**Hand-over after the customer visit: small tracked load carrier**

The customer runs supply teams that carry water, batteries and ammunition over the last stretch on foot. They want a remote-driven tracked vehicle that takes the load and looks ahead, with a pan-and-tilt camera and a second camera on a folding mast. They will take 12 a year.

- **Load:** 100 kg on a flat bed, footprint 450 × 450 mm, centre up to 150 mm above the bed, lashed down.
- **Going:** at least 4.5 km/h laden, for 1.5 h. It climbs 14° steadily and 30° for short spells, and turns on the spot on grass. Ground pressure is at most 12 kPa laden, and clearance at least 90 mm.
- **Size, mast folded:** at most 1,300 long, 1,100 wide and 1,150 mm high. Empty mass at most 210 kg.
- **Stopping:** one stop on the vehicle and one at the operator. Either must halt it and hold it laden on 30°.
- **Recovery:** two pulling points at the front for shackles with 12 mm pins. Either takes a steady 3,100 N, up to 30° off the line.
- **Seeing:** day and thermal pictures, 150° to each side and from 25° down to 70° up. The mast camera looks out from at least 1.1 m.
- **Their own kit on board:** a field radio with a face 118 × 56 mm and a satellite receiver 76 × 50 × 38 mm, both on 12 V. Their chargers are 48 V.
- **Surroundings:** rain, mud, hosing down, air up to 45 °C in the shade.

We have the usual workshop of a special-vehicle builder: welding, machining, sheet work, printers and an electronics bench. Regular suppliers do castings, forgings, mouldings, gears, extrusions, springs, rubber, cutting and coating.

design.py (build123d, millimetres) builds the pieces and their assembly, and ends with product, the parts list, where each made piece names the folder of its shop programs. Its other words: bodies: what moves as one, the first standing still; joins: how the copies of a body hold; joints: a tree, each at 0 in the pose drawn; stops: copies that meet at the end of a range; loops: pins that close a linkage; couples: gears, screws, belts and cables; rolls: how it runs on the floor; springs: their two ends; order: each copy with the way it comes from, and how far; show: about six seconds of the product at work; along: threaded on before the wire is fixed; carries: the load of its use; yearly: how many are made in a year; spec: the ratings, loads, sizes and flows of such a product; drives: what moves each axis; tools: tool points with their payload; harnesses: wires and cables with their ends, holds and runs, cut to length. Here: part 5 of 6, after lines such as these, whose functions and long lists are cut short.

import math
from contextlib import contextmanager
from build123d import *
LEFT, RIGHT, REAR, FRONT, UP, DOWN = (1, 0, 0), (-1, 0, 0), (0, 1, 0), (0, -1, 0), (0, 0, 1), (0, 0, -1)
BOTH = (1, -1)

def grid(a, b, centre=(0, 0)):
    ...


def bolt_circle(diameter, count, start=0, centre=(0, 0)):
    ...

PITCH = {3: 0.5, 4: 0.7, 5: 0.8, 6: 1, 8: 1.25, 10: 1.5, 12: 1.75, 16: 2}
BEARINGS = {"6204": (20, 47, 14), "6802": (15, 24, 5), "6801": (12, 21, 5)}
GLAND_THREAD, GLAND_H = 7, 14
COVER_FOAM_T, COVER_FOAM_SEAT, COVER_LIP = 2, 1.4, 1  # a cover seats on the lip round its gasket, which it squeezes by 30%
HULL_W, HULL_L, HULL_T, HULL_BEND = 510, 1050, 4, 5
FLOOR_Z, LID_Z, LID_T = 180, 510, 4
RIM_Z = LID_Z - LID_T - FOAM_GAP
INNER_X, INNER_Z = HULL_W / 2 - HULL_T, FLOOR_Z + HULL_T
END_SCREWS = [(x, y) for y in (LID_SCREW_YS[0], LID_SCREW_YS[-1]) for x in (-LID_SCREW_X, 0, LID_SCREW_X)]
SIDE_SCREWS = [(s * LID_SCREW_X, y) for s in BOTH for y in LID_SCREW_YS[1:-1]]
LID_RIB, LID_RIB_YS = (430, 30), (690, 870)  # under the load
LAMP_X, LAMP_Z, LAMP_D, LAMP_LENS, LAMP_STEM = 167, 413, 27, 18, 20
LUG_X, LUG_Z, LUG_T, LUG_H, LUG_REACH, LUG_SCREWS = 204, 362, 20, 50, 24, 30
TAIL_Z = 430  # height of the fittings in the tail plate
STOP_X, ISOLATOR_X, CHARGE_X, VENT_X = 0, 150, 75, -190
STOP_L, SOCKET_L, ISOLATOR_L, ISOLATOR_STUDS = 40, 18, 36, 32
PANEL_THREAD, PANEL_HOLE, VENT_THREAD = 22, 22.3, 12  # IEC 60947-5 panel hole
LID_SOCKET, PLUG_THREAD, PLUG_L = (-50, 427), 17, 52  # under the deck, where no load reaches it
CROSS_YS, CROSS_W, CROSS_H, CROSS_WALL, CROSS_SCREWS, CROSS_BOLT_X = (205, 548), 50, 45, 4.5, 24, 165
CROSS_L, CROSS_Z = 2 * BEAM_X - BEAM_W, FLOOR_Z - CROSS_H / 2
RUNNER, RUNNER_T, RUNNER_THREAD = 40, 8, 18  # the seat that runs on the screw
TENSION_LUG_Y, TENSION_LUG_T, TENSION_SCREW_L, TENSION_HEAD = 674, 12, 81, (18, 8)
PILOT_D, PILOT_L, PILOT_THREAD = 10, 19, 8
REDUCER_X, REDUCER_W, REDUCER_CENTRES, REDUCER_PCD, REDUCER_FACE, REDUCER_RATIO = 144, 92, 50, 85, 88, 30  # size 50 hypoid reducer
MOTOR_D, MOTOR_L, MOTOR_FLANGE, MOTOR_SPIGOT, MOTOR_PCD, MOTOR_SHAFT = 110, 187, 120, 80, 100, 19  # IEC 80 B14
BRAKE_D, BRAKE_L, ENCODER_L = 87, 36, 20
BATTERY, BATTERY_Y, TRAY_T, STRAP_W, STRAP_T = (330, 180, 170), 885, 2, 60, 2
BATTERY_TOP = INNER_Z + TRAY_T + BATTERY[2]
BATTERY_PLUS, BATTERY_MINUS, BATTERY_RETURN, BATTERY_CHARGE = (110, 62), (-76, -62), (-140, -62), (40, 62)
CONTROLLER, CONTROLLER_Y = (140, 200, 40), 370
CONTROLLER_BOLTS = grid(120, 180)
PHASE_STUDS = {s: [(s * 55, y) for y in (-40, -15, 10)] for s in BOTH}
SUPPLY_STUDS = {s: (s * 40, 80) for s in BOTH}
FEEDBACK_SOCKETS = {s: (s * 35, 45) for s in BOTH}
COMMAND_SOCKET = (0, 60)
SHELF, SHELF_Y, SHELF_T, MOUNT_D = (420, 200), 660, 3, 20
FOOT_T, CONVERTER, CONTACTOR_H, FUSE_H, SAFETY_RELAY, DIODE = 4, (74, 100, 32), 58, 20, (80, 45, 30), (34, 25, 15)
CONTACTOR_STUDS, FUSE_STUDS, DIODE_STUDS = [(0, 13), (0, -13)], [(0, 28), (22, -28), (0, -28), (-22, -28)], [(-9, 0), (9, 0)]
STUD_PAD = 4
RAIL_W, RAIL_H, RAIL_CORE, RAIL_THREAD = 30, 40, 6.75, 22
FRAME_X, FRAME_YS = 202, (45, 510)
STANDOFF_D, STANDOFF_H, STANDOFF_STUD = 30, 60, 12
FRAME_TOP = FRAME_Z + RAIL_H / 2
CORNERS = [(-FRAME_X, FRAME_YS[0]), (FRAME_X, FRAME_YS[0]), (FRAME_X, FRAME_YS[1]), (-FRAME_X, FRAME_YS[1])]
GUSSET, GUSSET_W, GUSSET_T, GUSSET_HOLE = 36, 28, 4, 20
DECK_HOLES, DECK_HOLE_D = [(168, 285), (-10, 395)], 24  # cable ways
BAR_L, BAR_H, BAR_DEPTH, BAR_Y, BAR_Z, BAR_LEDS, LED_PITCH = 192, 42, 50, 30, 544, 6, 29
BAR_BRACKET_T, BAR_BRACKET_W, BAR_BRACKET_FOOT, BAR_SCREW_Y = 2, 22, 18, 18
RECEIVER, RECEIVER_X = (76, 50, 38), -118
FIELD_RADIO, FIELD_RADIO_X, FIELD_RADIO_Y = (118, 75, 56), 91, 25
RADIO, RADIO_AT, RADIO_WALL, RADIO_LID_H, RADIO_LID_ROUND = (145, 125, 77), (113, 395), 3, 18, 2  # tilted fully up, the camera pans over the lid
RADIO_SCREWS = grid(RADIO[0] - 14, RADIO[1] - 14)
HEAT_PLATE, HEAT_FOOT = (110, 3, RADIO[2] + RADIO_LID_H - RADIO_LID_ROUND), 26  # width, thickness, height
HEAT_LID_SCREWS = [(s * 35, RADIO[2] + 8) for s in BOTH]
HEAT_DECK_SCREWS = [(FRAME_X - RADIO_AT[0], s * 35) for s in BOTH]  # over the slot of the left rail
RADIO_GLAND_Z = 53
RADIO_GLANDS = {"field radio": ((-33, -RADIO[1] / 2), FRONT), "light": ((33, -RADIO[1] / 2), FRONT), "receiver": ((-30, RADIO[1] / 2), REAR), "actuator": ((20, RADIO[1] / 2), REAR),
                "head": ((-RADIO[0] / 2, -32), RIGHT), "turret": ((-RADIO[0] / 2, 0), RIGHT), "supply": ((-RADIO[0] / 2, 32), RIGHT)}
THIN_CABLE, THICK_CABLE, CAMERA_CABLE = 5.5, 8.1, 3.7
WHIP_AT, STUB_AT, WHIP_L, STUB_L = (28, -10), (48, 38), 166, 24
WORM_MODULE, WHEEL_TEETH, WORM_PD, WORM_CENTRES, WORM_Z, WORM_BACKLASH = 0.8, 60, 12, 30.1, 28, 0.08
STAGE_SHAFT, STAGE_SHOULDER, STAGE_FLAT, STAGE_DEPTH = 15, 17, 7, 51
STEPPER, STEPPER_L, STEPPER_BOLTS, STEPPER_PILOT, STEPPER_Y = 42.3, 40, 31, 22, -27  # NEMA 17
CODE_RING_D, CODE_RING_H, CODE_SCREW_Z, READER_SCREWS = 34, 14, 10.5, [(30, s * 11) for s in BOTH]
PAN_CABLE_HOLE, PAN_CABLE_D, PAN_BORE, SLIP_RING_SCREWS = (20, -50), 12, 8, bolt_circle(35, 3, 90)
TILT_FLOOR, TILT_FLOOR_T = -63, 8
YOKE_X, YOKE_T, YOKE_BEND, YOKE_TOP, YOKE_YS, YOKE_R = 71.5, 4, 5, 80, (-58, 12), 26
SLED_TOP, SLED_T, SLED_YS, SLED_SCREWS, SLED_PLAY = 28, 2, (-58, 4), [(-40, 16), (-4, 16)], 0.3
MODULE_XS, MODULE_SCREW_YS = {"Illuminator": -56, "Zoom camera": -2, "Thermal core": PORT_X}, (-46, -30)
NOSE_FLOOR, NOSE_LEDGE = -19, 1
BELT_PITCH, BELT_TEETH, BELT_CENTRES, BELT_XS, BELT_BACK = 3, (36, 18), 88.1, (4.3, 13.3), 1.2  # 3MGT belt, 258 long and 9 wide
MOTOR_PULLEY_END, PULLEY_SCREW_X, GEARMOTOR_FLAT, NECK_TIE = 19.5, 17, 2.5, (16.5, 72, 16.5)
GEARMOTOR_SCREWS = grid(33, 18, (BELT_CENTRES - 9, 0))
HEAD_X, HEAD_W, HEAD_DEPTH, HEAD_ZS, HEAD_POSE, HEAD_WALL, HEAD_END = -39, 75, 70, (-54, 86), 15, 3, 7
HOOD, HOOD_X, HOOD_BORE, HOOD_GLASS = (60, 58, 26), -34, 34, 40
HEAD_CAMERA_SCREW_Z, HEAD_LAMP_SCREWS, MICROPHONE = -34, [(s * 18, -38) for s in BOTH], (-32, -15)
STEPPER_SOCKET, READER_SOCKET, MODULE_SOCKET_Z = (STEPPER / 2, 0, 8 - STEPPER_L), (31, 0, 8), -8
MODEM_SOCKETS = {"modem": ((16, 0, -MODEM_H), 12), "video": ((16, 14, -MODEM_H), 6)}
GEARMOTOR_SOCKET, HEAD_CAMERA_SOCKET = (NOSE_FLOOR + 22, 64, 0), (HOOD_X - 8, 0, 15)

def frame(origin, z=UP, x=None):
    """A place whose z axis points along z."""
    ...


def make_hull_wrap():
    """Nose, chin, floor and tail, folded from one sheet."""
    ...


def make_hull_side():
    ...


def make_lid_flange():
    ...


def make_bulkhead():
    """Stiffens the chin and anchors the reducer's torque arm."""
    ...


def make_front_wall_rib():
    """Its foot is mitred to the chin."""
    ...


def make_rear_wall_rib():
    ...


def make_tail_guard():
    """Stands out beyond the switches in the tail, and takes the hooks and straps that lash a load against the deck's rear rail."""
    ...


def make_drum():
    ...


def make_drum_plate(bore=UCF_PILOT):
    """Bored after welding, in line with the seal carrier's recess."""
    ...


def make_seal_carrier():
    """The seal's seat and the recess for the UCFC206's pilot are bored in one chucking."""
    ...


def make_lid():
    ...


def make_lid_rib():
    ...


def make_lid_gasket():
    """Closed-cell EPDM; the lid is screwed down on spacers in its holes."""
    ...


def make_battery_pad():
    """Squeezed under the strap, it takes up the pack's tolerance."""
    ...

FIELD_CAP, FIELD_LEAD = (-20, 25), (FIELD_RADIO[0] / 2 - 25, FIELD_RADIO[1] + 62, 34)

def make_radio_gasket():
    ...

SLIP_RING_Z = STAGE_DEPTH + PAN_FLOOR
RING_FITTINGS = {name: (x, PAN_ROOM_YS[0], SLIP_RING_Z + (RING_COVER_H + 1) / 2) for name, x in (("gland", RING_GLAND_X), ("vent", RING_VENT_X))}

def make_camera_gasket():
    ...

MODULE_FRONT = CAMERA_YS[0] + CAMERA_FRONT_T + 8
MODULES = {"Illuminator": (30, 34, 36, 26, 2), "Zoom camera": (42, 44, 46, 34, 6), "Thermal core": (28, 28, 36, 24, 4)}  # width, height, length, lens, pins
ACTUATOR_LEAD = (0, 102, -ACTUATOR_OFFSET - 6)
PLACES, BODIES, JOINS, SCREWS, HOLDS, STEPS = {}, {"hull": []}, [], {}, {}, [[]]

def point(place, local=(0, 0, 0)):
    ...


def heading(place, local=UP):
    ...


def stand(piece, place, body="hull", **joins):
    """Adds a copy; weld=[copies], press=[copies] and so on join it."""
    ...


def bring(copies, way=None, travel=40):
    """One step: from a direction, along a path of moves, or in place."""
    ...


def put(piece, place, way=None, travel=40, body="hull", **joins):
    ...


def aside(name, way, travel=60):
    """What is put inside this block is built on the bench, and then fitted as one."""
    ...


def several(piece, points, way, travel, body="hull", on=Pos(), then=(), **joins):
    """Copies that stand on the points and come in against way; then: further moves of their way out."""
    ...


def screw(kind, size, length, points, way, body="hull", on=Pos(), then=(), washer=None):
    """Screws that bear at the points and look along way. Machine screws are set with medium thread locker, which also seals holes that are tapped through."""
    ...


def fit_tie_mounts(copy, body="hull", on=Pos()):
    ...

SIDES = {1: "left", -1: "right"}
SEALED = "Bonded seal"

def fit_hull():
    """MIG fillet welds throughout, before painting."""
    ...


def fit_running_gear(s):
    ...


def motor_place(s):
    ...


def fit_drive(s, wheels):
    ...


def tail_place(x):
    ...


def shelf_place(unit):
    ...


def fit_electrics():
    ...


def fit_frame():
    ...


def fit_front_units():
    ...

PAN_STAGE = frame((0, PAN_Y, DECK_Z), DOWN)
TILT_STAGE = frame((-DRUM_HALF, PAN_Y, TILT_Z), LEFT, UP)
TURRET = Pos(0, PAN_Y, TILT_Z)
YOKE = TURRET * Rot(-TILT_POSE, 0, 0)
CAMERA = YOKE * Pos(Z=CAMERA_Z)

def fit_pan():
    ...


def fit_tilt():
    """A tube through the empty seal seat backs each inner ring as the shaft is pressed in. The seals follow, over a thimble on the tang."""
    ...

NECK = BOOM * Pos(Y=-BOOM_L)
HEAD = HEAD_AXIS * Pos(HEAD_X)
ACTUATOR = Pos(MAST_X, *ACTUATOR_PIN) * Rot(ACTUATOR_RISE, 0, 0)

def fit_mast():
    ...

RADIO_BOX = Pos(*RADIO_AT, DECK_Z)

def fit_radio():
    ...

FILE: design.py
def close_radio():
    top = RADIO[2] + RADIO_LID_H
    put("Radio gasket", RADIO_BOX * Pos(Z=RADIO[2] - COVER_FOAM_SEAT), UP, 10, glue=["Radio box-1"])
    with aside("radio lid", UP, 20):
        put("Radio lid", RADIO_BOX * Pos(Z=RADIO[2]))
        several("Panel gasket M10", [(x, y, top - RADIO_WALL) for x, y in (WHIP_AT, STUB_AT)], DOWN, 20, on=RADIO_BOX)
        put("Radio modem", RADIO_BOX * Pos(Z=top - RADIO_WALL), DOWN, 30)
        several("Aerial nut", [(x, y, top) for x, y in (WHIP_AT, STUB_AT)], UP, 14, on=RADIO_BOX)
        several("Whip aerial", [(*WHIP_AT, top + 3)], UP, 12, on=RADIO_BOX)
        several("Stub aerial", [(*STUB_AT, top + 3)], UP, 12, on=RADIO_BOX)
    screw("Tapping screw", 2.9, 19, [(x, y, RADIO[2] + 10) for x, y in RADIO_SCREWS], UP, on=RADIO_BOX)
    put("Heat plate", RADIO_BOX, LEFT)
    screw("Button screw", 4, 8, [(RADIO[0] / 2 + HEAT_PLATE[1], y, z) for y, z in HEAT_LID_SCREWS], LEFT, on=RADIO_BOX)
    screw("Button screw", 4, 8, [(x, y, HEAT_PLATE[1]) for x, y in HEAT_DECK_SCREWS], UP, on=RADIO_BOX)


def build_vehicle():
    fit_hull()
    bring([stand("Crossmember", Pos(0, y, CROSS_Z)) for y in CROSS_YS], DOWN)
    screw("Hexagon bolt", 12, 25, [(s * CROSS_BOLT_X, y, INNER_Z) for s in BOTH for y in CROSS_YS], UP, washer=SEALED)
    fit_tie_mounts("Hull wrap-1")
    wheels = {s: fit_running_gear(s) for s in BOTH}
    for s in BOTH:
        fit_drive(s, wheels[s])
    fit_electrics()
    put("Lid gasket", Pos(Z=RIM_Z), UP, glue=["Hull wrap-1", "Lid flange-1", "Lid flange-2"])
    several("Lid spacer", [(x, y, RIM_Z) for x, y in END_SCREWS + SIDE_SCREWS], UP, 10)
    with aside("deck", UP):
        fit_frame()
        fit_front_units()
        fit_radio()
        fit_pan()
        fit_tilt()
        fit_mast()
        with aside("lid", DOWN):
            lid = put("Lid", Pos(Z=LID_Z))
            bring([stand("Lid rib", Pos(0, y, LID_Z - LID_T), weld=[lid]) for y in LID_RIB_YS], DOWN)  # MIG, in stitches
            several("Panel gasket M22", [(*LID_SOCKET, LID_Z)], UP, 10)
            several("Lid socket", [(*LID_SOCKET, LID_Z)], UP, 22)
            several("Panel nut M22", [(*LID_SOCKET, LID_Z - LID_T)], DOWN, 20)
        screw("Button screw", 8, 20, [(x, y, LID_Z - LID_T) for x, y in CORNERS], DOWN, washer=SEALED)
        several("Deck plug", [(*LID_SOCKET, LID_Z)], UP, 15)
        close_radio()
    for row, away in ((END_SCREWS[:3], [(0, -120, 0)]), (END_SCREWS[3:], [(0, 80, 0)]), (SIDE_SCREWS[:3], [(0, 0, 80), (280, 0, 0)]), (SIDE_SCREWS[3:], [(0, 0, 80), (-280, 0, 0)])):
        screw("Button screw", 6, 20, [(x, y, LID_Z) for x, y in row], UP, then=away, washer=SEALED)


build_vehicle()


# Sockets of the two boards, from J1 on: series, place and turn, nets from pin 1
VEHICLE_SOCKETS = {
    "supply": ("VH", (-52, 0, 270), ["+24V", "GND"]),
    "deck": ("VH", (-31, 38, 0), ["DECK24", "GND", "CANH", "CANL", "RADIO_A", "RADIO_B", "MOTION24", "GND"]),
    "stop": ("XH", (41, 38, 0), ["RADIO_A", "STOP_A", "RADIO_B", "STOP_B"]),
    "right": ("XH", (-32, -38, 0), ["SAFE24", "BRAKE_R", "LAMP24", "LAMPS"]),
    "command": ("PH", (-10, -38, 0), ["CANH", "CANL", "SAFE24", "GND"]),
    "left": ("XH", (16, -38, 0), ["SAFE24", "BRAKE_L", "LAMP24", "LAMPS"]),
    "contactor": ("XH", (40, -38, 0), ["SAFE24", "COIL"]),
    "relay": ("VH", (10, 38, 0), ["MOTION24", "MOTOR24", "GND", "STOP24", "SAFE24", "STOP_A", "STOP_B"]),
}
VIDEO = {k: [f"VIDEO_{k}", f"RETURN_{k}"] for k in (1, 2, 3)}
DECK_SOCKETS = {
    "supply": ("VH", (-43, 29, 0), ["+24V", "GND", "CANH", "CANL", "RADIO_A", "RADIO_B", "MOTION24", "GND"]),
    "modem": ("PH", (15, 0, 0), ["MODEM12", "GND", "MODEM_TX", "MODEM_RX", "STOP_FEED", "RADIO_A", "RADIO_B", "GND", "ZOOM_A", "ZOOM_B", "AUDIO", "GND"]),
    "light": ("VH", (22, -10, 0), ["+24V", "BAR"]),
    "field radio": ("XH", (-27, -27, 0), ["FIELD12", "GND", "FIELD_TX", "FIELD_RX"]),
    "receiver": ("PH", (-18, 26, 0), ["GNSS12", "GND", "GNSS_TX", "GNSS_RX"]),
    "pan motor": ("XH", (-44, -4, 90), ["PAN_A2", "PAN_A1", "PAN_B1", "PAN_B2"]),
    "pan encoder": ("PH", (-44, 10, 90), ["+5V", "GND", "PAN_PWM"]),
    "slip ring": ("PH", (-32, 0, 90), ["TILT_A2", "TILT_A1", "TILT_B1", "TILT_B2", "+5V", "GND", "TILT_PWM", "TURRET12", "GND", "LEDS", "ZOOM_A", "ZOOM_B", *VIDEO[1], *VIDEO[2]]),
    "actuator": ("VH", (14, 23, 0), ["MAST+", "MAST-", "SENSOR3V3", "GND", "MAST_POT"]),
    "head": ("PH", (-43, -28, 90), ["HEAD+", "HEAD-", "SENSOR3V3", "GND", "HEAD_A", "HEAD_B", "HEAD12", "GND", "ZOOM_A", "ZOOM_B", *VIDEO[3], "AUDIO", "LEDS"]),
    "video": ("PH", (15, 10, 0), [*VIDEO[1], *VIDEO[2], *VIDEO[3]]),
}

# Rails: 48 V from the battery, 40 A (70 A peak), through isolator, 80 A fuse and contactor to the motor controller, and through a 10 A fuse to the converter.
#   The charger feeds it through a blocking diode, a 15 A fuse and the isolator, so the socket is never live.
#   24 V from the converter, 10 A, to the vehicle board: 3.15 A to the deck, 5 A to the deck's motors, 3 A to contactor and brakes, 1 A to nose lamps and logic.
#   On the deck board: 12 V 3 A, with a fuse each for modem, field radio, receiver, turret and head; 5 V 0.5 A for the angle encoders; 3.3 V 0.5 A for logic and, fused, the mast's sensors.
# Track motors, 20 A (37 A peak), and their Hall sensors and encoders: the motor controller, by the phase and feedback harnesses.
# Brakes, 0.85 A, and nose lamps: the vehicle board's switches, by the side looms. Contactor coil: its switch, by the coil lead.
# Stop button and radio stop: two channels, one in each pole, to the safety relay, by the deck cables, the stop lead and the relay lead. A short between them blows their fuse.
#   The relay cuts pan, tilt, mast and head at once; the tracks ramp down, and after 0.5 s it drops contactor, brakes and torque enable.
# Pan and tilt steppers, 1.2 A, and their encoders: A1, A2 and the controller of the deck board, by the pan harness and, past the slip ring, the turret harness.
# Mast actuator, 2.5 A, with its potentiometer: U6, by the actuator cable. Head motor, 0.4 A, with its encoder, camera and lamp: U7 and Q2, by the head cable. Light bar: Q1, by the light cable.
# Zoom and focus of both cameras: the modem's RS-485 port, with a return of its own, and the head's sound by the head cable.
HARNESSES = []
COLOURS = ["red", "black", "white", "green", "yellow", "blue", "brown", "orange", "grey", "violet", "pink", "white", "green", "yellow"]


def end(copy, by, at, out, on=Pos(), row=None, **more):
    return {"on": copy, "by": by, "at": point(on, at), "out": heading(on, out), **({"row": heading(on, row)} if row else {}), **more}


def slip_ring_leads(copy, at, out):
    spots = bolt_circle(3.6, 12) + [(x, 0) for x in (-0.6, -0.6, 0.6, 0.6)]
    return end(copy, "lead", at, out, PAN_STAGE, pins={str(k + 1): point(PAN_STAGE * frame(at, out), (*spot, 0)) for k, spot in enumerate(spots)})


def plug(copy, kind, at, out, on, row, **more):
    return end(copy, kind, at, out, on, row, fitted_in_place=True, **more)


def socket(sockets, name):
    """On the deck, housings go on after their wires have passed the glands."""
    return {"ref": f"J{list(sockets).index(name) + 1}", **({"board": "Deck board-1", "fitted_in_place": True} if sockets is DECK_SOCKETS else {"board": "Vehicle board-1"})}


def glued(copy, at, along, on):
    return {"by": "glue", "on": copy, "at": point(on, at), "along": heading(on, along)}


def joined(nets, first, second, size, amps, pins=None):
    """Wires from these pins of the first end to the second end's pins, from 1 on."""
    return [[nets[pin - 1], f"{first}.{pin}", f"{second}.{k + 1}", f"{size} {COLOURS[pin - 1]}", amps[k]] for k, pin in enumerate(pins or range(1, len(amps) + 1))]


def cable(kind, diameter, first, second, nets, amps, first_pin=1):
    return {"kind": kind, "d": diameter, "from": first, "to": second, "cores": [[net, str(k + first_pin), str(k + 1), COLOURS[k], amps[k]] for k, net in enumerate(nets)]}


def coax(number, first, second, first_pin, second_pin):
    """A picture on these pins, and its screen on the next."""
    return {"kind": "coax", "d": 1.13, "from": first, "to": second, "cores": [[net, str(first_pin + k), str(second_pin + k), COLOURS[2 - k], SIGNAL] for k, net in enumerate(VIDEO[number])]}


def harness(name, after, ends, runs, wires=(), cables=(), **holds):
    passed = [stop for run in runs for stop in (run["via"] if isinstance(run, dict) else run)]
    HARNESSES.append({"name": name, "after": after, "ends": ends, "holds": {**{key: hold for key, hold in HOLDS.items() if key in passed}, **holds}, "runs": runs, "wires": list(wires), "cables": list(cables)})


HULL_OPEN, DECK_OPEN = HOLDS["stop tie"]["tie"], HOLDS["neck"]["tie"]
SIGNAL = 0.02
DECK_CABLE, DECK_AMPS = "8x0.5 screened twisted-pair cable", [2.3, 3.2, *[SIGNAL] * 4, 4, 3.2]


def single(name, net, size, amps, first, second, way):
    harness(name, HULL_OPEN, {"a": first, "b": second}, [["a", *way, "b"]], [[net, "a.1", "b.1", size, amps]])


def wire_power():
    battery = lambda spot, size, out: end("Battery-1", f"ring M{size}", (*spot, STUD_PAD), out, Pos(0, BATTERY_Y, BATTERY_TOP), UP)
    isolator = lambda s: end("Isolator-1", "ring M8", (ISOLATOR_X + s * ISOLATOR_STUDS / 2, HULL_L - HULL_T - ISOLATOR_L - STUD_PAD, TAIL_Z), DOWN, row=FRONT)
    fuse = lambda k, out: end("Fuse block-1", "ring M6", (*FUSE_STUDS[k], FUSE_H + STUD_PAD), out, shelf_place("Fuse block"), UP)
    contactor = lambda k, out: end("Contactor-1", "ring M6", (*CONTACTOR_STUDS[k], CONTACTOR_H + STUD_PAD), out, shelf_place("Contactor"), UP)
    diode = lambda k, out: end("Charge diode-1", "ring M5", (*DIODE_STUDS[k], DIODE[2] + STUD_PAD), out, shelf_place("Charge diode"), UP)
    converter = lambda x, out: end("Converter-1", "lead", (x, out[1] * CONVERTER[1] / 2, 12), out, shelf_place("Converter"), LEFT)
    charger = lambda s: end("Charge socket-1", "lead", (4 * s, 0, -SOCKET_L), DOWN, tail_place(CHARGE_X))
    controller = lambda spot, out: end("Motor controller-1", "ring M6", (*spot, 0), out, CONTROLLER_TOP, UP)
    red = "10 mm2 silicone red"
    single("Battery plus", "+48V", red, 45, battery(BATTERY_PLUS, 8, REAR), isolator(-1), [95, [120, 995, 372]])
    single("Isolated plus", "ON48", red, 45, isolator(1), fuse(0, REAR), [150, [162, 985, 388], "plus tie", 275, [150, 800, 380], [150, 768, 260]])
    single("Fused plus", "FUSED48", red, 40, fuse(1, FRONT), contactor(0, LEFT), [91, [164, 630, 250]])
    single("Drive plus", "DRIVE48", red, 40, contactor(1, FRONT), controller(SUPPLY_STUDS[1], REAR), [160, [72, 525, 248]])
    single("Drive minus", "0V", "10 mm2 silicone black", 40, battery(BATTERY_MINUS, 8, FRONT), controller(SUPPLY_STUDS[-1], REAR),
           [210, [-76, 778, 345], [-76, 768, 245], "minus tie 1", 145, "minus tie 2", 135])
    single("Converter plus", "AUX48", "AWG16 red", 5.5, fuse(2, FRONT), converter(10, REAR), [185, [120, 646, 222], [70, 692, 215], "converter tie", 170, [-80, 705, 232], [-110, 735, 222]])
    single("Converter minus", "0V", "AWG16 black", 5.5, battery(BATTERY_RETURN, 6, FRONT), converter(-10, REAR), [210, [-142, 782, 348], [-150, 755, 235]])
    single("Charge plus", "CHARGE+", "AWG14 red", 10, charger(1), diode(0, REAR), [170, [78, 980, 400], "charge tie", 265, [74, 790, 362], [71, 775, 250]])
    single("Charge link", "CHARGE48", "AWG14 red", 10, diode(1, FRONT), fuse(3, RIGHT), [75])
    single("Charge minus", "CHARGE-", "AWG14 black", 10, charger(-1), battery(BATTERY_CHARGE, 6, REAR), [115])
    harness("24 V lead", HULL_OPEN, {"converter": converter(15, FRONT), "board": socket(VEHICLE_SOCKETS, "supply")}, [["converter", 145, [-108, 585, 235], [-62, 622, 255], "board"]],
            joined(VEHICLE_SOCKETS["supply"][2], "board", "converter", "AWG16", [9, 9]))
    for s in BOTH:
        for k, (phase, stud) in enumerate(zip("UVW", PHASE_STUDS[s])):
            motor = end(f"Motor stator-{BOTH.index(s) + 1}", "lead", (63, -s * 22, 34 + 10 * k), (0, -s, 0), motor_place(s))
            single(f"{SIDES[s].title()} phase {phase}", f"{SIDES[s]} {phase}", f"4 mm2 silicone {COLOURS[3 + k]}", 20, controller(stud, (-s, 0, 0)), motor, [265, [s * 24, CONTROLLER_Y + stud[1] - 5, 265], [s * 65, 280 + 14 * k, 395]])


def wire_hull():
    nets = {name: entry[2] for name, entry in VEHICLE_SOCKETS.items()}
    board = lambda name: socket(VEHICLE_SOCKETS, name)
    for number, s in enumerate(BOTH, 1):
        side = SIDES[s]
        harness(f"{side.title()} feedback", HULL_OPEN, {"encoder": end(f"Motor encoder-{number}", "lead", (0, -s * 24, MOTOR_L + BRAKE_L + 10), (0, -s, 0), motor_place(s)),
                                                        "controller": end("Motor controller-1", "Micro-Fit 2x4", (*FEEDBACK_SOCKETS[s], 0), UP, CONTROLLER_TOP, LEFT, keyed="by its length")},
                [["encoder", 175, [s * 55, 440, 315], "controller"]],
                cables=[cable("8x0.14 screened cable", 5.4, "encoder", "controller", [f"{side} {net}" for net in ("5V", "0V", "HALL_U", "HALL_V", "HALL_W", "A", "B", "NTC")], [SIGNAL] * 8)])
        harness(f"{side.title()} loom", HULL_OPEN, {"board": {**board(side), "keyed": "by a marked sleeve"}, "brake": end(f"Brake magnet-{number}", "lead", (-BRAKE_D / 2, 0, MOTOR_L + 18), RIGHT, motor_place(s), UP),
                                                    "lamp": end(f"Nose lamp-{number}", "lead", (s * LAMP_X, LAMP_STEM, LAMP_Z), REAR, row=LEFT)},
                [["board", 275, [s * 60, 575, 250], [s * 195, 525, 205], f"{side} floor 1"],
                 [f"{side} floor 1", 150, [s * 170, 445, 235], "brake"],
                 [f"{side} floor 1", 111, f"{side} floor 2", 111, f"{side} floor 3", 111, f"{side} floor 4", 290, [s * 200, 70, 280], [s * 172, 48, 390], "lamp"]],
                cables=[cable("2x0.25 cable", 4.2, "board", "brake", nets[side][:2], [0.85] * 2), cable("2x0.25 cable", 4.2, "board", "lamp", nets[side][2:], [0.07] * 2, 3)])
    harness("Command cable", HULL_OPEN, {"board": board("command"), "controller": end("Motor controller-1", "Micro-Fit 2x2", (*COMMAND_SOCKET, 0), UP, CONTROLLER_TOP, LEFT)},
            [["board", 235, [-8, 565, 270], [0, 465, 275], "controller"]], cables=[cable("4x0.22 screened twisted-pair cable", 5.2, "board", "controller", nets["command"], [SIGNAL] * 4)])
    harness("Coil lead", HULL_OPEN, {"board": board("contactor"), "coil": end("Contactor-1", "lead", (-23, 0, 35), RIGHT, shelf_place("Contactor"), UP)},
            [["board", 55, "coil"]], joined(nets["contactor"], "board", "coil", "AWG22", [0.2] * 2))
    harness("Stop lead", HULL_OPEN, {"board": {**board("stop"), "keyed": "by a yellow sleeve"}, "button": end("Stop button-1", "lead", (0, 0, -STOP_L), DOWN, tail_place(STOP_X), LEFT)},
            [["board", 310, [36, 705, 310], [5, 800, 368], "stop tie", 150, [0, 955, 400], "button"]], cables=[cable("4x0.34 cable", 5.2, "board", "button", nets["stop"], [0.05] * 4)])
    harness("Relay lead", HULL_OPEN, {"board": board("relay"), "relay": end("Safety relay-1", "pluggable 3.81 7", (0, 0, SAFETY_RELAY[2]), UP, shelf_place("Safety relay"), LEFT)},
            [["board", 110, [3, 703, 275], "relay"]], cables=[cable("7x0.5 cable", 7.1, "board", "relay", nets["relay"], [4, 4, 0.1, 2, 2, 0.05, 0.05])])
    harness("Lid cable", HULL_OPEN, {"board": board("deck"), "lid": end("Lid socket-1", "M17 8", (*LID_SOCKET, LID_Z - SOCKET_L), DOWN, keyed="pins inside the lid, sockets outside")},
            [["board", 540, [-35, 680, 400], [-42, 600, 450], [-48, 490, 375], "lid"]], cables=[cable(DECK_CABLE, THICK_CABLE, "board", "lid", nets["deck"], DECK_AMPS)])


def deck_cable(name, kind, amps, size, unit, outside, after=DECK_OPEN, ends=None, runs=(), wires=(), **holds):
    """From a socket of the deck board through its gland; the jacket ends just inside the box."""
    (x, y), way = RADIO_GLANDS[name]
    nets = DECK_SOCKETS[name][2]
    jacket = {"by": "strip", "at": point(RADIO_BOX, Vector(x, y, RADIO_GLAND_Z) - Vector(way) * 14), "along": list(way)}
    harness(f"{name.capitalize()} cable", after, {"board": socket(DECK_SOCKETS, name), "jacket": jacket, "unit": unit, **(ends or {})}, [["board", 55, "jacket", 24, f"{name} gland", *outside, "unit"], *runs],
            [*joined(nets, "board", "jacket", size, amps), *wires], [cable(kind, THICK_CABLE if name == "supply" else THIN_CABLE, "jacket", "unit", nets, amps)], **holds)


def wire_deck():
    deck_cable("supply", DECK_CABLE, DECK_AMPS, "0.5 mm2", end("Lid socket-1", "M17 8", (*LID_SOCKET, LID_Z + PLUG_L), UP, drawn="Deck plug-1"), [165, [-34, 427, 648]], "Deck plug-1")
    deck_cable("light", "2x0.5 cable", [0.75] * 2, "0.5 mm2", end("Light bar-1", "lead", (70, BAR_Y + BAR_DEPTH, BAR_Z), REAR),
               [210, [160, 292, 645], [*DECK_HOLES[0], FRAME_TOP], [160, 250, 580], "light tie", 160, [110, 130, 565]])
    deck_cable("field radio", "4x0.25 screened cable", [0.4, 0.4, SIGNAL, SIGNAL], "0.25 mm2", end("Field radio-1", "lead", FIELD_LEAD, REAR, Pos(FIELD_RADIO_X, FIELD_RADIO_Y, FRAME_TOP)),
               [195, [100, 292, 652], [128, 240, 630]])
    deck_cable("receiver", "4x0.14 screened cable", [0.1, 0.1, SIGNAL, SIGNAL], "0.14 mm2", end("Satellite receiver-1", "lead", (RECEIVER_X - RECEIVER[0] / 2, 70, 634), RIGHT),
               [190, [50, 505, 652], [16, 465, 630], "radio tie", 305, [-20, 350, 622], [-120, 310, 630], "receiver tie", 175, [-170, 140, 630], [-195, 95, 634]])
    deck_cable("actuator", "5x0.34 cable", [2.5, 2.5, *[SIGNAL] * 3], "0.34 mm2", end("Actuator motor-1", "lead", ACTUATOR_LEAD, REAR, ACTUATOR),
               [220, [105, 512, 650], [40, 512, 625], "actuator tie", 320, [-130, 480, 640], [-197, 440, 680], [-232, 452, 735], "cheek tie", 130, [-237, 365, 790]])
    data = cable("ribbon 12-way", 0.95, "board", "modem", DECK_SOCKETS["modem"][2], [0.7, 0.7, *[SIGNAL] * 10])
    for name, loop, cables in (("modem", (15, -40, 50), [data]), ("video", (45, 14, 50), [coax(k, "board", "modem", 2 * k - 1, 2 * k - 1) for k in VIDEO])):
        spot, pins = MODEM_SOCKETS[name]
        harness(f"{name.title()} lead", DECK_OPEN, {"board": socket(DECK_SOCKETS, name), "modem": end("Radio modem-1", f"JST PH {pins}", spot, DOWN, RADIO_BOX * Pos(Z=RADIO[2] + RADIO_LID_H - RADIO_WALL), LEFT)},
                [["board", 125, point(RADIO_BOX, loop), "modem"]], cables=cables)
    head, fine = DECK_SOCKETS["head"][2], "AWG28 PTFE"
    deck_cable("head", "14x0.08 screened twisted-pair robot cable", [0.4, 0.4, *[SIGNAL] * 4, 0.5, 0.25, *[SIGNAL] * 5, 0.25], fine,
               {"by": "strip", "body": "boom", "at": point(NECK, (0, 150, 0)), "along": heading(NECK, FRONT)},
               [420, [-60, 410, 665], [-105, 310, 680], [-145, 265, 660], [-168, 320, 628], "head tie", 243, [-192, 425, 660], [-241, 448, 728], "boom tie", 380, [-235, 545, 880], [-240, 545, 945], "boom gland", 186],
               ends={"motor": plug("Head gearmotor-1", "JST SH 6", GEARMOTOR_SOCKET, LEFT, NECK, REAR), "camera": plug("Head camera-1", "JST SH 7", HEAD_CAMERA_SOCKET, UP, HEAD, REAR),
                     "lamp": end("Head lamp-1", "lead", (0, 0, HEAD_LAMP_SCREWS[0][1]), RIGHT, HEAD, REAR)},
               runs=[["unit", 85, point(NECK, (7, 110, 5)), point(NECK, (15, 97, 12)), "neck", 185, point(NECK, (20, 12, 1)), point(NECK, (12, 0, 0)), point(NECK, (HEAD_X - 4, 0, 0)), "camera tie", 70, point(HEAD, (-25, 0, 52)), "camera"],
                     ["neck", 27, "motor"], ["camera tie", 120, point(HEAD, (-13, 14, 46)), point(HEAD, (-12, 14, 0)), "lamp"]],
               wires=joined(head, "unit", "motor", fine, [0.4, 0.4, *[SIGNAL] * 4]) + joined(head, "unit", "camera", fine, [0.25, 0.25, *[SIGNAL] * 5], range(7, 14)) + joined(head, "unit", "lamp", fine, [0.25] * 2, [7, 14]))

def wire_turret():
    nets, fine = DECK_SOCKETS["slip ring"][2], "AWG28 PTFE"
    amps = [*[0.85] * 4, *[SIGNAL] * 3, 0.6, 0.35, 0.25, SIGNAL, SIGNAL]
    stepper = lambda number, out, row, stage, **more: plug(f"Stepper case-{number}", "JST PH 4", Vector(-WORM_CENTRES, STEPPER_Y + STEPPER_SOCKET[2], WORM_Z) + Vector(out) * STEPPER / 2, out, stage, row, **more)
    reader = lambda number, stage, **more: plug(f"Code reader-{number}", "JST SH 3", READER_SOCKET, UP, stage, REAR, **more)
    pan = lambda *spot: point(PAN_STAGE, spot)
    harness("Pan harness", DECK_OPEN,
            {"j6": {**socket(DECK_SOCKETS, "pan motor"), "keyed": "by its length"}, "j7": socket(DECK_SOCKETS, "pan encoder"), "j8": socket(DECK_SOCKETS, "slip ring"), "motor": stepper(1, LEFT, UP, PAN_STAGE, after="@pan drive"),
             "encoder": reader(1, PAN_STAGE, after="@pan drive"), "ring": slip_ring_leads("Slip ring-1", (0, -11, SLIP_RING_Z + 18), FRONT)},
            [["j6", 40, "fan"], ["j7", 42, "fan"], ["j8", 50, "fan"],
             {"via": ["fan", 24, "turret gland", 215, [-8, 395, 640], [*DECK_HOLES[1], FRAME_TOP], [-16, 378, 550], "cover gland", 24, "fork"], "cover": "shrink"},  # glue-lined, so the glands seal on it
             ["fork", 54, "ring"], ["fork", 82, pan(8, -38, SLIP_RING_Z + 14), pan(*PAN_CABLE_HOLE, SLIP_RING_Z), "cup", 50, "motor"], ["cup", 75, "encoder"]],
            joined(DECK_SOCKETS["pan motor"][2], "j6", "motor", fine, amps[:4]) + joined(DECK_SOCKETS["pan encoder"][2], "j7", "encoder", fine, amps[4:7]) + joined(nets, "j8", "ring", fine, amps),
            [coax(1, "j8", "ring", 13, 13), coax(2, "j8", "ring", 15, 15)],
            fan={"at": point(RADIO_BOX, (14 - RADIO[0] / 2, 0, RADIO_GLAND_Z)), "along": list(RIGHT)}, fork={"at": pan(*Vector(RING_FITTINGS["gland"]) + (0, 14, 0)), "along": list(FRONT)},
            cup={"at": pan(*PAN_CABLE_HOLE, STAGE_DEPTH - 6), "along": list(UP)})
    module = lambda name: plug(f"{name}-1", f"JST PH {MODULES[name][4]}", (MODULE_XS[name], MODULE_FRONT + MODULES[name][2], MODULE_SOCKET_Z), REAR, CAMERA, LEFT, after="@camera", keyed="by its length")
    yoke, camera = lambda *spot: point(YOKE, spot), lambda *spot: point(CAMERA, spot)
    harness("Turret harness", "@tilt gearbox",
            {"ring": slip_ring_leads("Slip ring rotor-1", (0, 0, SLIP_RING_Z - 10), DOWN), "motor": stepper(2, UP, LEFT, TILT_STAGE), "encoder": reader(2, TILT_STAGE),
             "lamp": module("Illuminator"), "zoom": module("Zoom camera"), "thermal": module("Thermal core")},
            [["ring", 130, point(TURRET, (0, 0, TILT_FLOOR + 4)), "drum tie", 100, point(TURRET, (44, 30, -42)), point(TURRET, (22, 56, -32)), "motor"],
             ["drum tie", 85, point(TURRET, (45, -8, -30)), "drum", 110, point(TURRET, (10, -12, 40)), point(TURRET, (-20, 0, 32)), "encoder"],
             ["drum tie", 85, point(TURRET, (47, 24, -32)), point(TURRET, (46, 22, -8)), "slot"],
             {"via": ["slot", 195, yoke(16, 5, 0), yoke(0, 0, 0), yoke(-YOKE_X - YOKE_T, 0, 0), yoke(-88, -4, 20), "camera gland"], "cover": "sleeve"},
             ["camera gland", 50, camera(-82, -12, -26), "box", 50, camera(-46, -2, -18), "lamp"], ["box", 80, camera(-15, 2, -22), "zoom"], ["box", 140, camera(10, -4, -29), camera(48, -4, -18), "thermal"]],
            joined(nets, "ring", "motor", fine, amps[:4]) + joined(nets, "ring", "encoder", fine, amps[4:7], [5, 6, 7]) + joined(nets, "ring", "zoom", fine, [0.6, 0.35, SIGNAL, SIGNAL], [8, 9, 11, 12])
            + [["TURRET12", "zoom.1", "lamp.1", f"{fine} orange", 0.35], ["TURRET12", "lamp.1", "thermal.1", f"{fine} orange", 0.1], ["GND", "zoom.2", "thermal.2", f"{fine} grey", 0.1],
               ["LEDS", "ring.10", "lamp.2", f"{fine} violet", 0.25]],
            [coax(1, "ring", "zoom", 13, 5), coax(2, "ring", "thermal", 15, 3)],
            drum=glued("Tilt drum-1", (35, -29.5, 10), UP, TURRET),
            slot={"tie": "Tilt shaft-1", "at": yoke(30, 10.2, 0), "along": list(RIGHT)}, box={**glued("Camera box-1", (-62, -6, -30.5), LEFT, CAMERA), "after": "@camera"})


CONTROLLER_TOP = Pos(0, CONTROLLER_Y, INNER_Z + CONTROLLER[2] + STUD_PAD)
wire_power()
wire_hull()
wire_deck()
wire_turret()


# ---- The pieces
ALLOY, SHEET_ALLOY, PROFILE_ALLOY = "aluminium 6061-T6", "aluminium 5052-H32", "aluminium 6063-T6"
STEEL, STRONG_STEEL, STAINLESS = "mild steel S235", "structural steel S355", "stainless steel 303"
OLIVE, BLACK, PALE, GREY, GREEN = "#363f24 paint", "#1b1b1e paint", "#d4d5dc paint", "#c6cbd6 paint", "#46573f paint"
SHACKLE, LAMP = "long D shackle 11 mm with screw pin, zinc plated", "LED bolt lamp 24 V 1.5 W, M10"
FLANGE_UNIT = "piloted round flange bearing unit UCFC206, shaft 30, pilot 80, bolts on 100"
REDUCER = "helical-hypoid reducer size 50, 30:1, 130 N m, bore 25, flange 80 B14"
MOTOR = "brushless motor 48 V 800 W 3000 rpm, 80 B14, with 24 V spring brake 4 N m, Hall sensors and encoder"
STOP, ISOLATOR = "sealed one-piece emergency stop switch IP67, 22 mm, twist release, 2 NC, with leads", "battery isolator switch 48 V 200 A"
LIGHT_BAR, FIELD_UNIT = "LED light bar 24 V 18 W", "rugged field radio 12 V 5 W"
STEPPER_UNIT = "NEMA stepper motor 17, 42 x 40, D shaft 5, 0.42 N m, 1.2 A"
CODE_UNIT, SLIP_RING = "magnetic encoder ring and reader 34, bore 15, absolute, PWM output, 5 V", "capsule slip ring 22 mm, 12 ways of 2 A and 2 coaxial ways"
THRUST_BEARING = "thrust ball bearing F5-12M, 5 x 12 x 4"
GEARMOTOR = "worm gear motor 24 V 10 rpm, 1.6 N m, 46 x 32, shaft 6 mm, with encoder"
ACTUATOR_UNIT = "electric linear actuator 24 V, 1000 N, 10 mm/s, stroke 100, self-locking, with potentiometer and adjustable end switches"


def thread(size, points, way, depth, pitch=None, male=False):
    return [{"male": male, "d": size, "pitch": pitch or PITCH[size], "from": list(p), "to": list(Vector(p) + Vector(way) * depth)} for p in points]


def made(folder, material, finish, **more):
    return {"folder": folder, "material": material, "finish": finish, **more}


def bought(name, material, finish, grams, threads=None, **more):
    return {"bought": name, "material": material, "finish": finish, "grams": grams, **({"threads": threads} if threads else {}), **more}


MODULE_THREADS = thread(3, [(0, y, SLED_TOP - SLED_T) for y in MODULE_SCREW_YS], DOWN, 7)
PIECES = {
    "Hull wrap": made("hull_wrap", SHEET_ALLOY, OLIVE),
    "Hull side": made("hull_side", SHEET_ALLOY, OLIVE),
    "Lid flange": made("lid_flange", SHEET_ALLOY, OLIVE),
    "Bulkhead": made("bulkhead", SHEET_ALLOY, OLIVE),
    "Front wall rib": made("front_wall_rib", SHEET_ALLOY, OLIVE),
    "Rear wall rib": made("rear_wall_rib", SHEET_ALLOY, OLIVE),
    "Tail guard": made("tail_guard", SHEET_ALLOY, OLIVE),
    "Drum": made("drum", ALLOY, OLIVE),
    "Drum plate": made("drum_plate", ALLOY, OLIVE),
    "Seal carrier": made("seal_carrier", ALLOY, OLIVE),
    "Lid": made("lid", SHEET_ALLOY, OLIVE),
    "Lid rib": made("lid_rib", SHEET_ALLOY, OLIVE),
    "Lid gasket": made("lid_gasket", "foam", "black rubber"),
    "Battery pad": made("battery_pad", "foam", "black rubber"),
    "Radio gasket": made("radio_gasket", "foam", "black rubber"),
    "Camera gasket": made("camera_gasket", "foam", "black rubber"),
    "Neck gasket": made("neck_gasket", "foam", "black rubber"),
    "Head gasket": made("head_gasket", "foam", "black rubber"),
    "Slip ring gasket": made("slip_ring_gasket", "foam", "black rubber"),
    "Tow lug": made("tow_lug", STRONG_STEEL, "zinc steel"),
    "Backing plate": made("backing_plate", STEEL, "zinc steel"),
    "Crossmember": made("crossmember", ALLOY, "aluminium"),
    "Left beam": made("left_beam", STRONG_STEEL, BLACK),
    "Right beam": made("right_beam", STRONG_STEEL, BLACK),
    "Stub axle": made("stub_axle", STRONG_STEEL, BLACK),
    "Tension lug": made("tension_lug", STRONG_STEEL, BLACK),
    "Beam sleeve": made("beam_sleeve", STRONG_STEEL, BLACK),
    "Tension screw": made("tension_screw", "steel C45", "zinc steel", threads=thread(12, [(0, 0, TENSION_HEAD[1] + 3)], UP, TENSION_SCREW_L - TENSION_HEAD[1] - 3, male=True) + thread(PILOT_D, [(0, 0, -PILOT_L)], UP, PILOT_THREAD, male=True)),
    "Slider": made("slider", "aluminium 7075-T6", "dark grey aluminium"),
    "Slider shoe": made("slider_shoe", "acetal (POM)", "black plastic"),
    "Idler axle": made("idler_axle", "alloy steel 42CrMo4", "zinc steel"),
    "Axle seat": made("axle_seat", "free-cutting steel 11SMnPb30", "zinc steel"),
    "Spring cup": made("spring_cup", "free-cutting steel 11SMnPb30", "zinc steel"),
    "Screw seat": made("screw_seat", "free-cutting steel 11SMnPb30", "zinc steel", threads=thread(12, [(0, 0, -RUNNER_T)], UP, RUNNER_THREAD)),
    "Recoil spring": made("recoil_spring", "spring steel", BLACK),
    "Wheel hub": made("wheel_hub", ALLOY, BLACK),
    "Road disc": made("road_disc", ALLOY, BLACK),
    "Idler disc": made("idler_disc", ALLOY, BLACK),
    "Bearing spacer": made("bearing_spacer", ALLOY, "aluminium"),
    "Seal collar": made("seal_collar", STAINLESS, "stainless steel"),
    "Drive shaft": made("drive_shaft", "steel C45", "zinc steel"),
    "Sprocket hub": made("sprocket_hub", "steel C45", BLACK),
    "Sprocket": made("sprocket", "wear steel 450 HB", BLACK),
    "End washer": made("end_washer", STEEL, "zinc steel"),
    "Torque arm": made("torque_arm", ALLOY, "aluminium"),
    "Battery tray": made("battery_tray", SHEET_ALLOY, "aluminium"),
    "Battery strap": made("battery_strap", SHEET_ALLOY, "aluminium"),
    "Electronics tray": made("electronics_tray", SHEET_ALLOY, "aluminium"),
    "Vehicle board": made("vehicle_board", "FR4", "green plastic"),
    "Deck board": made("deck_board", "FR4", "green plastic"),
    "Cross rail": made("cross_rail", PROFILE_ALLOY, "aluminium"),
    "Side rail": made("side_rail", PROFILE_ALLOY, "aluminium"),
    "Mast rail": made("mast_rail", PROFILE_ALLOY, "aluminium"),
    "Stand rail": made("stand_rail", PROFILE_ALLOY, "aluminium"),
    "Post": made("post", PROFILE_ALLOY, "aluminium"),
    "Corner connector": made("corner_connector", ALLOY, "aluminium", threads=thread(8, [(0, 0, -RAIL_H / 2)], UP, 12)),
    "Stand connector": made("stand_connector", ALLOY, "aluminium"),
    "Standoff": made("standoff", ALLOY, "aluminium", threads=thread(8, [(0, 0, STANDOFF_H + 2)], UP, STANDOFF_STUD - 2, male=True)),
    "Deck plate": made("deck_plate", ALLOY, "aluminium"),
    "Light bracket": made("light_bracket", STEEL, BLACK),
    "Radio box": made("radio_box", "PA12", GREY),
    "Radio lid": made("radio_lid", ALLOY, GREY),
    "Heat plate": made("heat_plate", SHEET_ALLOY, "aluminium"),
    "Worm": made("worm", "steel C45", "steel"),
    "Worm wheel": made("worm_wheel", "phosphor bronze", "bronze"),
    "Motor bracket": made("motor_bracket", ALLOY, "aluminium"),
    "Pan plate": made("pan_plate", ALLOY, PALE),
    "Pan cup": made("pan_cup", ALLOY, BLACK),
    "Pan shaft": made("pan_shaft", "stainless steel 420", "stainless steel"),
    "Pan spacer": made("pan_spacer", ALLOY, "aluminium"),
    "Slip ring cover": made("slip_ring_cover", "PA12", BLACK),
    "Pedestal": made("pedestal", ALLOY, PALE),
    "Tilt drum": made("tilt_drum", ALLOY, PALE),
    "Drive cover": made("drive_cover", ALLOY, PALE),
    "End cover": made("end_cover", ALLOY, PALE),
    "Tilt shaft": made("tilt_shaft", STAINLESS, "stainless steel"),
    "Yoke hub": made("yoke_hub", ALLOY, "dark grey aluminium"),
    "Yoke": made("yoke", SHEET_ALLOY, PALE),
    "Camera box": made("camera_box", ALLOY, BLACK),
    "Bezel": made("bezel", SHEET_ALLOY, BLACK),
    "Camera back": made("camera_back", SHEET_ALLOY, BLACK),
    "Module carrier": made("module_carrier", "galvanised steel DX51D", "zinc steel"),
    "Inner cheek": made("inner_cheek", ALLOY, BLACK),
    "Outer cheek": made("outer_cheek", ALLOY, BLACK),
    "Cheek spacer": made("cheek_spacer", ALLOY, "aluminium"),
    "Eye pin": made("eye_pin", STAINLESS, "stainless steel"),
    "Pivot pin": made("pivot_pin", STAINLESS, "stainless steel"),
    "Boom root": made("boom_root", ALLOY, BLACK),
    "Boom tube": made("boom_tube", ALLOY, BLACK),
    "Neck housing": made("neck_housing", ALLOY, BLACK),
    "Belt cover": made("belt_cover", ALLOY, BLACK),
    "Head shaft": made("head_shaft", "aluminium 7075-T6", "black anodised aluminium"),
    "Head box": made("head_box", ALLOY, BLACK),
    "Head cover": made("head_cover", SHEET_ALLOY, BLACK),
    "Lens hood": made("lens_hood", ALLOY, BLACK),
    "Track": bought("rubber track belt 200 x 72 x 36 links, steel cords", "rubber", "black rubber", 18500),
    "Shackle bow": bought(SHACKLE, "forged steel", "zinc steel", 190, thread(12, [(0, 0, -LUG_T / 2 - 0.5)], DOWN, 14.5)),
    "Shackle pin": bought(SHACKLE, "forged steel", "zinc steel", 70, thread(12, [(0, 0, -9)], DOWN, 18, male=True)),
    "Nose lamp": bought(LAMP, "aluminium", BLACK, 14, thread(10, [(0, 0, 0)], DOWN, LAMP_STEM, male=True)),
    "Nose lens": bought(LAMP, "PC", "#f4ecb0 plastic", 2),
    "Beam plug": bought("ribbed tube plug 80 x 40", "LDPE", "dark grey plastic", 16),
    "Shaft seal": bought("rotary shaft seal 30 x 47 x 7, type AS, nbr", "rubber NBR", "black rubber", 12),
    "Wheel seal": bought("rotary shaft seal 28 x 47 x 7, type AS, nbr", "rubber NBR", "black rubber", 13),
    "Pan seal": bought("rotary shaft seal 17 x 26 x 5, nbr", "rubber NBR", "black rubber", 3),
    "Tilt seal": bought("rotary shaft seal 15 x 24 x 5, nbr", "rubber NBR", "black rubber", 3),
    "Flange unit": bought(FLANGE_UNIT, "cast iron", BLACK, 790),
    "Flange unit insert": bought(FLANGE_UNIT, "bearing steel 100Cr6 with rubber seals", "bright steel", 170),
    "Flange unit ring": bought(FLANGE_UNIT, "bearing steel 100Cr6", "bright steel", 140),
    "Reducer housing": bought(REDUCER, "die-cast aluminium", "#2f5f9e paint", 2200, thread(8, [(REDUCER_W / 2, y, z) for y, z in bolt_circle(REDUCER_PCD, 4)], RIGHT, 15)
                              + thread(8, [(-REDUCER_W / 2, y, z) for y, z in bolt_circle(REDUCER_PCD, 4)], LEFT, 15)),
    "Reducer wheel": bought(REDUCER, "steel", "steel", 1350),
    "Reducer pinion": bought(REDUCER, "steel", "steel", 550),
    "Arm bush": bought("rubber-metal bush 10 x 22 x 16", "steel and rubber", "black rubber", 18),
    "Motor stator": bought(MOTOR, "aluminium and steel", BLACK, 5700, thread(6, [(x, y, 0) for x, y in bolt_circle(MOTOR_PCD, 4, 45)], UP, 13)),
    "Motor rotor": bought(MOTOR, "steel", "steel", 2800),
    "Brake magnet": bought(MOTOR, "steel", "zinc steel", 900),
    "Brake disc": bought(MOTOR, "steel", "blackened steel", 120),
    "Motor encoder": bought(MOTOR, "PA6", "black plastic", 60),
    "Motor controller": bought("dual brushless motor controller 48 V, 2 x 50 A peak, CAN, safe torque off", "aluminium", "dark grey paint", 1300, thread(6, [(x, y, 0) for x, y in CONTROLLER_BOLTS], UP, 10)),
    "Battery": bought("LiFePO4 battery pack 48 V 30 Ah with BMS protection, thermistor, 125 A fuse and a charge minus stud", "ABS", "#22384f plastic", 14000),
    "Converter": bought("sealed DC-DC converter 48 V to 24 V 240 W", "aluminium", "aluminium", 320),
    "Contactor": bought("sealed DC contactor 100 A, coil 24 V, with precharge resistor", "PA6", "black plastic", 200),
    "Fuse block": bought("three-way bolt-down fuse block 58 V with fuses 80 A, 10 A and 15 A", "PA6", "black plastic", 160),
    "Safety relay": bought("two-channel safety relay 24 V 6 A, force-guided, cross-fault monitored, with an instant and a 0.5 s delayed output", "PA6", "yellow plastic", 200),
    "Charge diode": bought("ideal blocking diode module 80 V 30 A", "PA6", "black plastic", 40),
    "Rubber mount": bought("rubber buffer type C 20 x 20, M6", "rubber", "black rubber", 14, thread(6, [(0, 0, 0)], UP, 8.5) + thread(6, [(0, 0, MOUNT_D)], DOWN, 8.5)),
    "Stop button": bought(STOP, "PA6", "yellow plastic", 42, thread(PANEL_THREAD, [(0, 0, 0)], DOWN, 14, 1.5, True)),
    "Stop mushroom": bought(STOP, "PA6", "red plastic", 14),
    "Isolator": bought(ISOLATOR, "PA6", "black plastic", 180, thread(PANEL_THREAD, [(0, 0, -HULL_T)], UP, 18, 1.5, True)),
    "Isolator key": bought(ISOLATOR, "PA6", "red plastic", 6),
    "Charge socket": bought("sealed charge socket 2-pole 60 V 15 A with cap", "PA6", "black plastic", 25, thread(PANEL_THREAD, [(0, 0, 0)], DOWN, 18, 1.5, True)),
    "Lid socket": bought("sealed panel socket M17 8-pole 63 V 8 A", "brass", "nickel", 45, thread(PANEL_THREAD, [(0, 0, 0)], DOWN, 18, 1.5, True) + thread(PLUG_THREAD, [(0, 0, 3)], UP, 9, 1, True)),
    "Deck plug": bought("sealed cable plug M17 8-pole 63 V 8 A", "brass", "nickel", 50, thread(PLUG_THREAD, [(0, 0, 4)], UP, 8, 1)),
    "Vent": bought("membrane breather vent M12", "PA6", "black plastic", 3, thread(VENT_THREAD, [(0, 0, 0)], DOWN, 10, 1.5, True)),
    "Head vent": bought("brass membrane breather vent M12", "brass", "brass", 16, thread(VENT_THREAD, [(0, 0, 0)], DOWN, 10, 1.5, True)),
    "Head eye": bought("eye screw M3 x 5", "stainless steel 304", "blackened steel", 2, thread(3, [(0, 0, 0)], DOWN, 5, male=True)),
    "Panel nut M22": bought("panel nut M22 x 1.5", "brass", "nickel", 10, thread(PANEL_THREAD, [(0, 0, 0)], UP, 5, 1.5)),
    "Panel nut M16": bought("gland locknut M16 x 1.5", "PA6", "grey plastic", 1, thread(16, [(0, 0, 0)], UP, 3.5, 1.5)),
    "Panel nut M12": bought("gland locknut M12 x 1.5", "PA6", "grey plastic", 1, thread(VENT_THREAD, [(0, 0, 0)], UP, 4, 1.5)),
    "Aerial nut": bought("panel nut M10 x 1", "brass", "nickel", 2, thread(10, [(0, 0, 0)], UP, 3, 1)),
    "Gland M16": bought("nylon cable gland M16 x 1.5 for cable 3 to 6", "PA6", "light grey plastic", 6, thread(16, [(0, 0, 0)], DOWN, GLAND_THREAD, 1.5, True)),
    "Supply gland": bought("nylon cable gland M16 x 1.5 for cable 5 to 10", "PA6", "light grey plastic", 6, thread(16, [(0, 0, 0)], DOWN, GLAND_THREAD, 1.5, True)),
    "Gland M12": bought("nylon cable gland M12 x 1.5 for cable 3 to 6", "PA6", "black plastic", 4, thread(12, [(0, 0, 0)], DOWN, GLAND_THREAD, 1.5, True)),
    "Gland M10": bought("brass cable gland M10 x 1.5", "brass", "nickel", 9, thread(10, [(0, 0, 0)], DOWN, GLAND_THREAD, male=True)),
    "Gland M8": bought("brass cable gland M8 x 1.25", "brass", "nickel", 7, thread(8, [(0, 0, 0)], DOWN, GLAND_THREAD, male=True)),
    "Tie mount": bought("adhesive cable tie mount 20 x 20", "PA6", "black plastic", 1),
    "Small tie mount": bought("adhesive cable tie mount 10 x 10", "PA6", "black plastic", 0.2),
    "Connector cap": bought("cover cap for corner connector, 25", "LDPE", "black plastic", 1),
    "Gusset": bought("die-cast angle bracket 36 x 36 x 28 for slot 8", "die-cast aluminium", "aluminium", 25),
    "Hammer nut": bought("hammer nut for profile 30, slot 8, M6, steel", "mild steel", "zinc steel", 3.2, thread(6, [(0, 0, 1.6)], DOWN, 5.8)),
    "Light bar": bought(LIGHT_BAR, "aluminium", BLACK, 380, thread(6, [(BAR_L / 2, BAR_SCREW_Y, 0)], RIGHT, 10) + thread(6, [(-BAR_L / 2, BAR_SCREW_Y, 0)], LEFT, 10)),
    "Light bar reflector": bought(LIGHT_BAR, "PC", "white plastic", 30),
    "Light bar lens": bought(LIGHT_BAR, "PC", "clear", 12),
    "Satellite receiver": bought("rugged GNSS receiver with compass, 12 V 1 W", "aluminium", GREEN, 220, thread(6, [(RECEIVER[0] / 2, 0, GUSSET_HOLE)], RIGHT, 10)
                                 + thread(6, [(-RECEIVER[0] / 2, 0, GUSSET_HOLE)], LEFT, 10)),
    "Field radio": bought(FIELD_UNIT, "aluminium", GREEN, 700, thread(6, [(FIELD_RADIO[0] / 2, FRAME_YS[0] - FIELD_RADIO_Y, GUSSET_HOLE)], RIGHT, 10)),
    "Field radio cap": bought(FIELD_UNIT, "PA6", "#25272c plastic", 40),
    "Field radio keys": bought(FIELD_UNIT, "PA6", "#8a9088 plastic", 3),
    "Cable tie": bought("cable tie 4.8 x 370", "PA6", "white plastic", 2),
    "Bar tie": bought("cable tie 2.5 x 100", "PA6", "white plastic", 0.3),
    "Radio modem": bought("IP radio modem with video and sound encoder, RS-485 port and two stop contacts, 12 V 8 W", "aluminium", "aluminium", 110, thread(10, [(x, y, 0) for x, y in (WHIP_AT, STUB_AT)], UP, 13, 1, True)),
    "Whip aerial": bought("whip aerial 2.4 GHz", "brass in TPE", "black plastic", 25, thread(10, [(0, 0, 0)], UP, 8, 1)),
    "Stub aerial": bought("stub aerial 868 MHz", "brass in TPE", "black plastic", 6, thread(10, [(0, 0, 0)], UP, 8, 1)),
    "Stepper case": bought(STEPPER_UNIT, "laminated steel", BLACK, 210, thread(3, [(x, y, 0) for x, y in grid(STEPPER_BOLTS, STEPPER_BOLTS)], DOWN, 4.5)),
    "Stepper rotor": bought(STEPPER_UNIT, "steel", "ground steel", 70),
    "Thrust washer": bought(THRUST_BEARING, "bearing steel 100Cr6", "bright steel", 0.7),
    "Thrust race": bought(THRUST_BEARING, "bearing steel 100Cr6", "bright steel", 1.3),
    "Worm shim": bought("shim ring DIN 988 5 x 10 x 0.2", "steel", "bright steel", 0.1),
    "Tail bush": bought("oiled sintered bronze bush 5 x 8 x 6", "sintered bronze", "bronze", 1.2),
    "Tolerance ring": bought("torque-limiting tolerance ring 15 x 12, 8 N m", "spring steel", "bright steel", 1),
    "Code ring": bought(CODE_UNIT, "steel", "blackened steel", 48, thread(4, [(0, STAGE_SHAFT / 2, CODE_SCREW_Z)], REAR, 4.5)),
    "Code reader": bought(CODE_UNIT, "zinc", "zinc", 15),
    "Slip ring": bought(SLIP_RING, "ABS", "black plastic", 22),
    "Slip ring rotor": bought(SLIP_RING, "ABS", "black plastic", 4),
    "Camera window": bought("optical glass window 105.6 x 39.6 x 2", "glass", "clear", 20),
    "Thermal window": bought("germanium window 30.6 x 2", "glass", "#8f939c glass", 8),
    "Head window": bought("optical glass window 40 x 2", "glass", "clear", 6),
    "Illuminator": bought("LED illuminator module 12 V 3 W", "aluminium", "white paint", 60, MODULE_THREADS),
    "Zoom camera": bought("10x zoom block camera module 12 V 3 W, RS-485", "ABS", "#8d8fb5 plastic", 150, MODULE_THREADS),
    "Thermal core": bought("thermal camera core 12 V 1 W", "aluminium", "dark grey paint", 60, MODULE_THREADS),
    "Head camera": bought("zoom block camera module with microphone 12 V 3 W, RS-485", "ABS", "black plastic", 140, thread(5, [(HOOD_X - 6, HEAD_WALL - HEAD_DEPTH / 2, HEAD_CAMERA_SCREW_Z)], REAR, 9)),
    "Head lamp": bought("flat LED illuminator 12 V 3 W", "aluminium", BLACK, 60),
    "Head gearmotor": bought(GEARMOTOR, "zinc alloy", "zinc alloy", 165, thread(3, [(NOSE_FLOOR, y - BELT_CENTRES, z) for y, z in GEARMOTOR_SCREWS], LEFT, 6)),
    "Head gearmotor shaft": bought(GEARMOTOR, "steel", "steel", 7),
    "Head pulley": bought("timing pulley 3MGT 36 teeth, one flange, bore 12 with flat", "aluminium", "aluminium", 19),
    "Motor pulley": bought("timing pulley 3MGT 18 teeth, two flanges, bore 6 with flat", "aluminium", "aluminium", 7, thread(3, [(PULLEY_SCREW_X, 0, GEARMOTOR_FLAT)], UP, 4.5)),
    "Head belt": bought("timing belt 3MGT 9 x 258", "rubber", "black rubber", 5),
    "Pivot bush": bought("flanged plastic bush 16 x 18 x 12", "acetal (POM)", "dark grey plastic", 1),
    "Actuator housing": bought(ACTUATOR_UNIT, "aluminium and zinc", "#b9bcc2 paint", 450),
    "Actuator motor": bought(ACTUATOR_UNIT, "steel", BLACK, 273),
    "Actuator boot": bought(ACTUATOR_UNIT, "rubber", "black rubber", 3),
    "Actuator rod": bought(ACTUATOR_UNIT, "stainless steel", "chrome", 277),
    "Eye sleeve": bought("spacer sleeve 10.2 x 15 x 10.5", "PA6", "black plastic", 1),
    "Deck grommet": bought("rubber grommet for a 24 hole, groove 5", "rubber EPDM", "black rubber", 2),
    "Yoke grommet": bought("split push-in cable grommet for a 10 hole, 4.4 long", "rubber EPDM", "black rubber", 0.5),
    "Lamp grommet": bought("push-in cable grommet for a 10 hole, 6 long", "rubber EPDM", "black rubber", 0.6),
    "Sound membrane": bought("self-adhesive polyester acoustic membrane 16", "PET", "black plastic", 0.1),
    "Circlip 15": bought("external circlip DIN 471 15 x 1", "spring steel", "blackened steel", 0.7, flexible=True),
    "Circlip 12": bought("external circlip DIN 471 12 x 1", "spring steel", "blackened steel", 0.5, flexible=True),
    "Reducer key": bought("parallel key DIN 6885 A 8 x 7 x 63", "steel C45", "steel", 27),
    "Sprocket key": bought("parallel key DIN 6885 A 8 x 7 x 36", "steel C45", "steel", 15),
    "Rod pin": {"bought": "ISO2338 10x36"},
    "Stop pin": {"bought": "ISO2338 4x12"},
    "Shoulder screw": bought("shoulder screw 8 x 25, M6, ISO 7379, 12.9", "alloy steel", "blackened steel", 17, thread(6, [(0, 0, -2.6)], DOWN, 8.4, male=True)),
    "Clinch nut M4": {"bought": "CLINCH M4"},
    "Clinch nut M6": {"bought": "CLINCH M6"},
    "Board post": {"bought": "STANDOFF M3x8"},
    "Wedge washer M10": bought("pair of wedge-locking washers M10", "hardened steel", "zinc steel", 2),
    "Bonded seal M3": bought("bonded sealing washer M3", "stainless steel 304", "stainless steel", 0.2),
    "Bonded seal M4": bought("bonded sealing washer M4", "stainless steel 304", "stainless steel", 0.2),
    "Bonded seal M5": bought("bonded sealing washer M5", "stainless steel 304", "stainless steel", 0.3),
    "Bonded seal M6": bought("bonded sealing washer M6", "stainless steel 304", "stainless steel", 0.4),
    "Bonded seal M8": bought("bonded sealing washer M8", "stainless steel 304", "stainless steel", 0.7),
    "Bonded seal M12": bought("bonded sealing washer M12", "stainless steel 304", "stainless steel", 1.4),
    "Panel gasket M10": bought("flat gasket 10 x 14 x 1.5, EPDM", "rubber EPDM", "black rubber", 0.2),
    "Panel gasket M12": bought("flat gasket 12 x 16 x 1.5, EPDM", "rubber EPDM", "black rubber", 0.2),
    "Panel gasket M16": bought("flat gasket 16 x 20 x 1.5, EPDM", "rubber EPDM", "black rubber", 0.2),
    "Panel gasket M22": bought("flat gasket 22 x 26 x 1.5, EPDM", "rubber EPDM", "black rubber", 0.2),
    "Lug O-ring": {"bought": "ORING 10x2"},
    "Lid spacer": bought("spacer ring 6.4 x 12 x 4", "aluminium", "aluminium", 1),
    "Locknut M6": {"bought": "ISO7040 M6"},
    "Locknut M10": {"bought": "ISO7040 M10"},
    "Locknut M16": {"bought": "ISO7040 M16"},
    "Washer M10": {"bought": "ISO7089 M10"},
    "Washer M16": {"bought": "ISO7089 M16"},
    "Thin nut M10": {"bought": "ISO4035 M10"},
    **{f"Bearing {number} {ring}": {"bought": f"BEARING {number}"} for number in BEARINGS for ring in ("inner", "outer")},
    **SCREWS,
}


def copies(piece, shape):
    return [place * shape for place in PLACES[piece]]


if __name__ == "__main__":
    assembly = Compound(children=[
        *copies("Hull wrap", make_hull_wrap()),  # Hull wrap
        *copies("Hull side", make_hull_side()),  # Hull side
        *copies("Lid flange", make_lid_flange()),  # Lid flange
        *copies("Bulkhead", make_bulkhead()),  # Bulkhead
        *copies("Front wall rib", make_front_wall_rib()),  # Front wall rib
        *copies("Rear wall rib", make_rear_wall_rib()),  # Rear wall rib
        *copies("Tail guard", make_tail_guard()),  # Tail guard
        *copies("Drum", make_drum()),  # Drum
        *copies("Drum plate", make_drum_plate()),  # Drum plate
        *copies("Seal carrier", make_seal_carrier()),  # Seal carrier
        *copies("Lid", make_lid()),  # Lid
        *copies("Lid rib", make_lid_rib()),  # Lid rib
        *copies("Lid gasket", make_lid_gasket()),  # Lid gasket
        *copies("Battery pad", make_battery_pad()),  # Battery pad
        *copies("Radio gasket", make_radio_gasket()),  # Radio gasket
        *copies("Camera gasket", make_camera_gasket()),  # Camera gasket
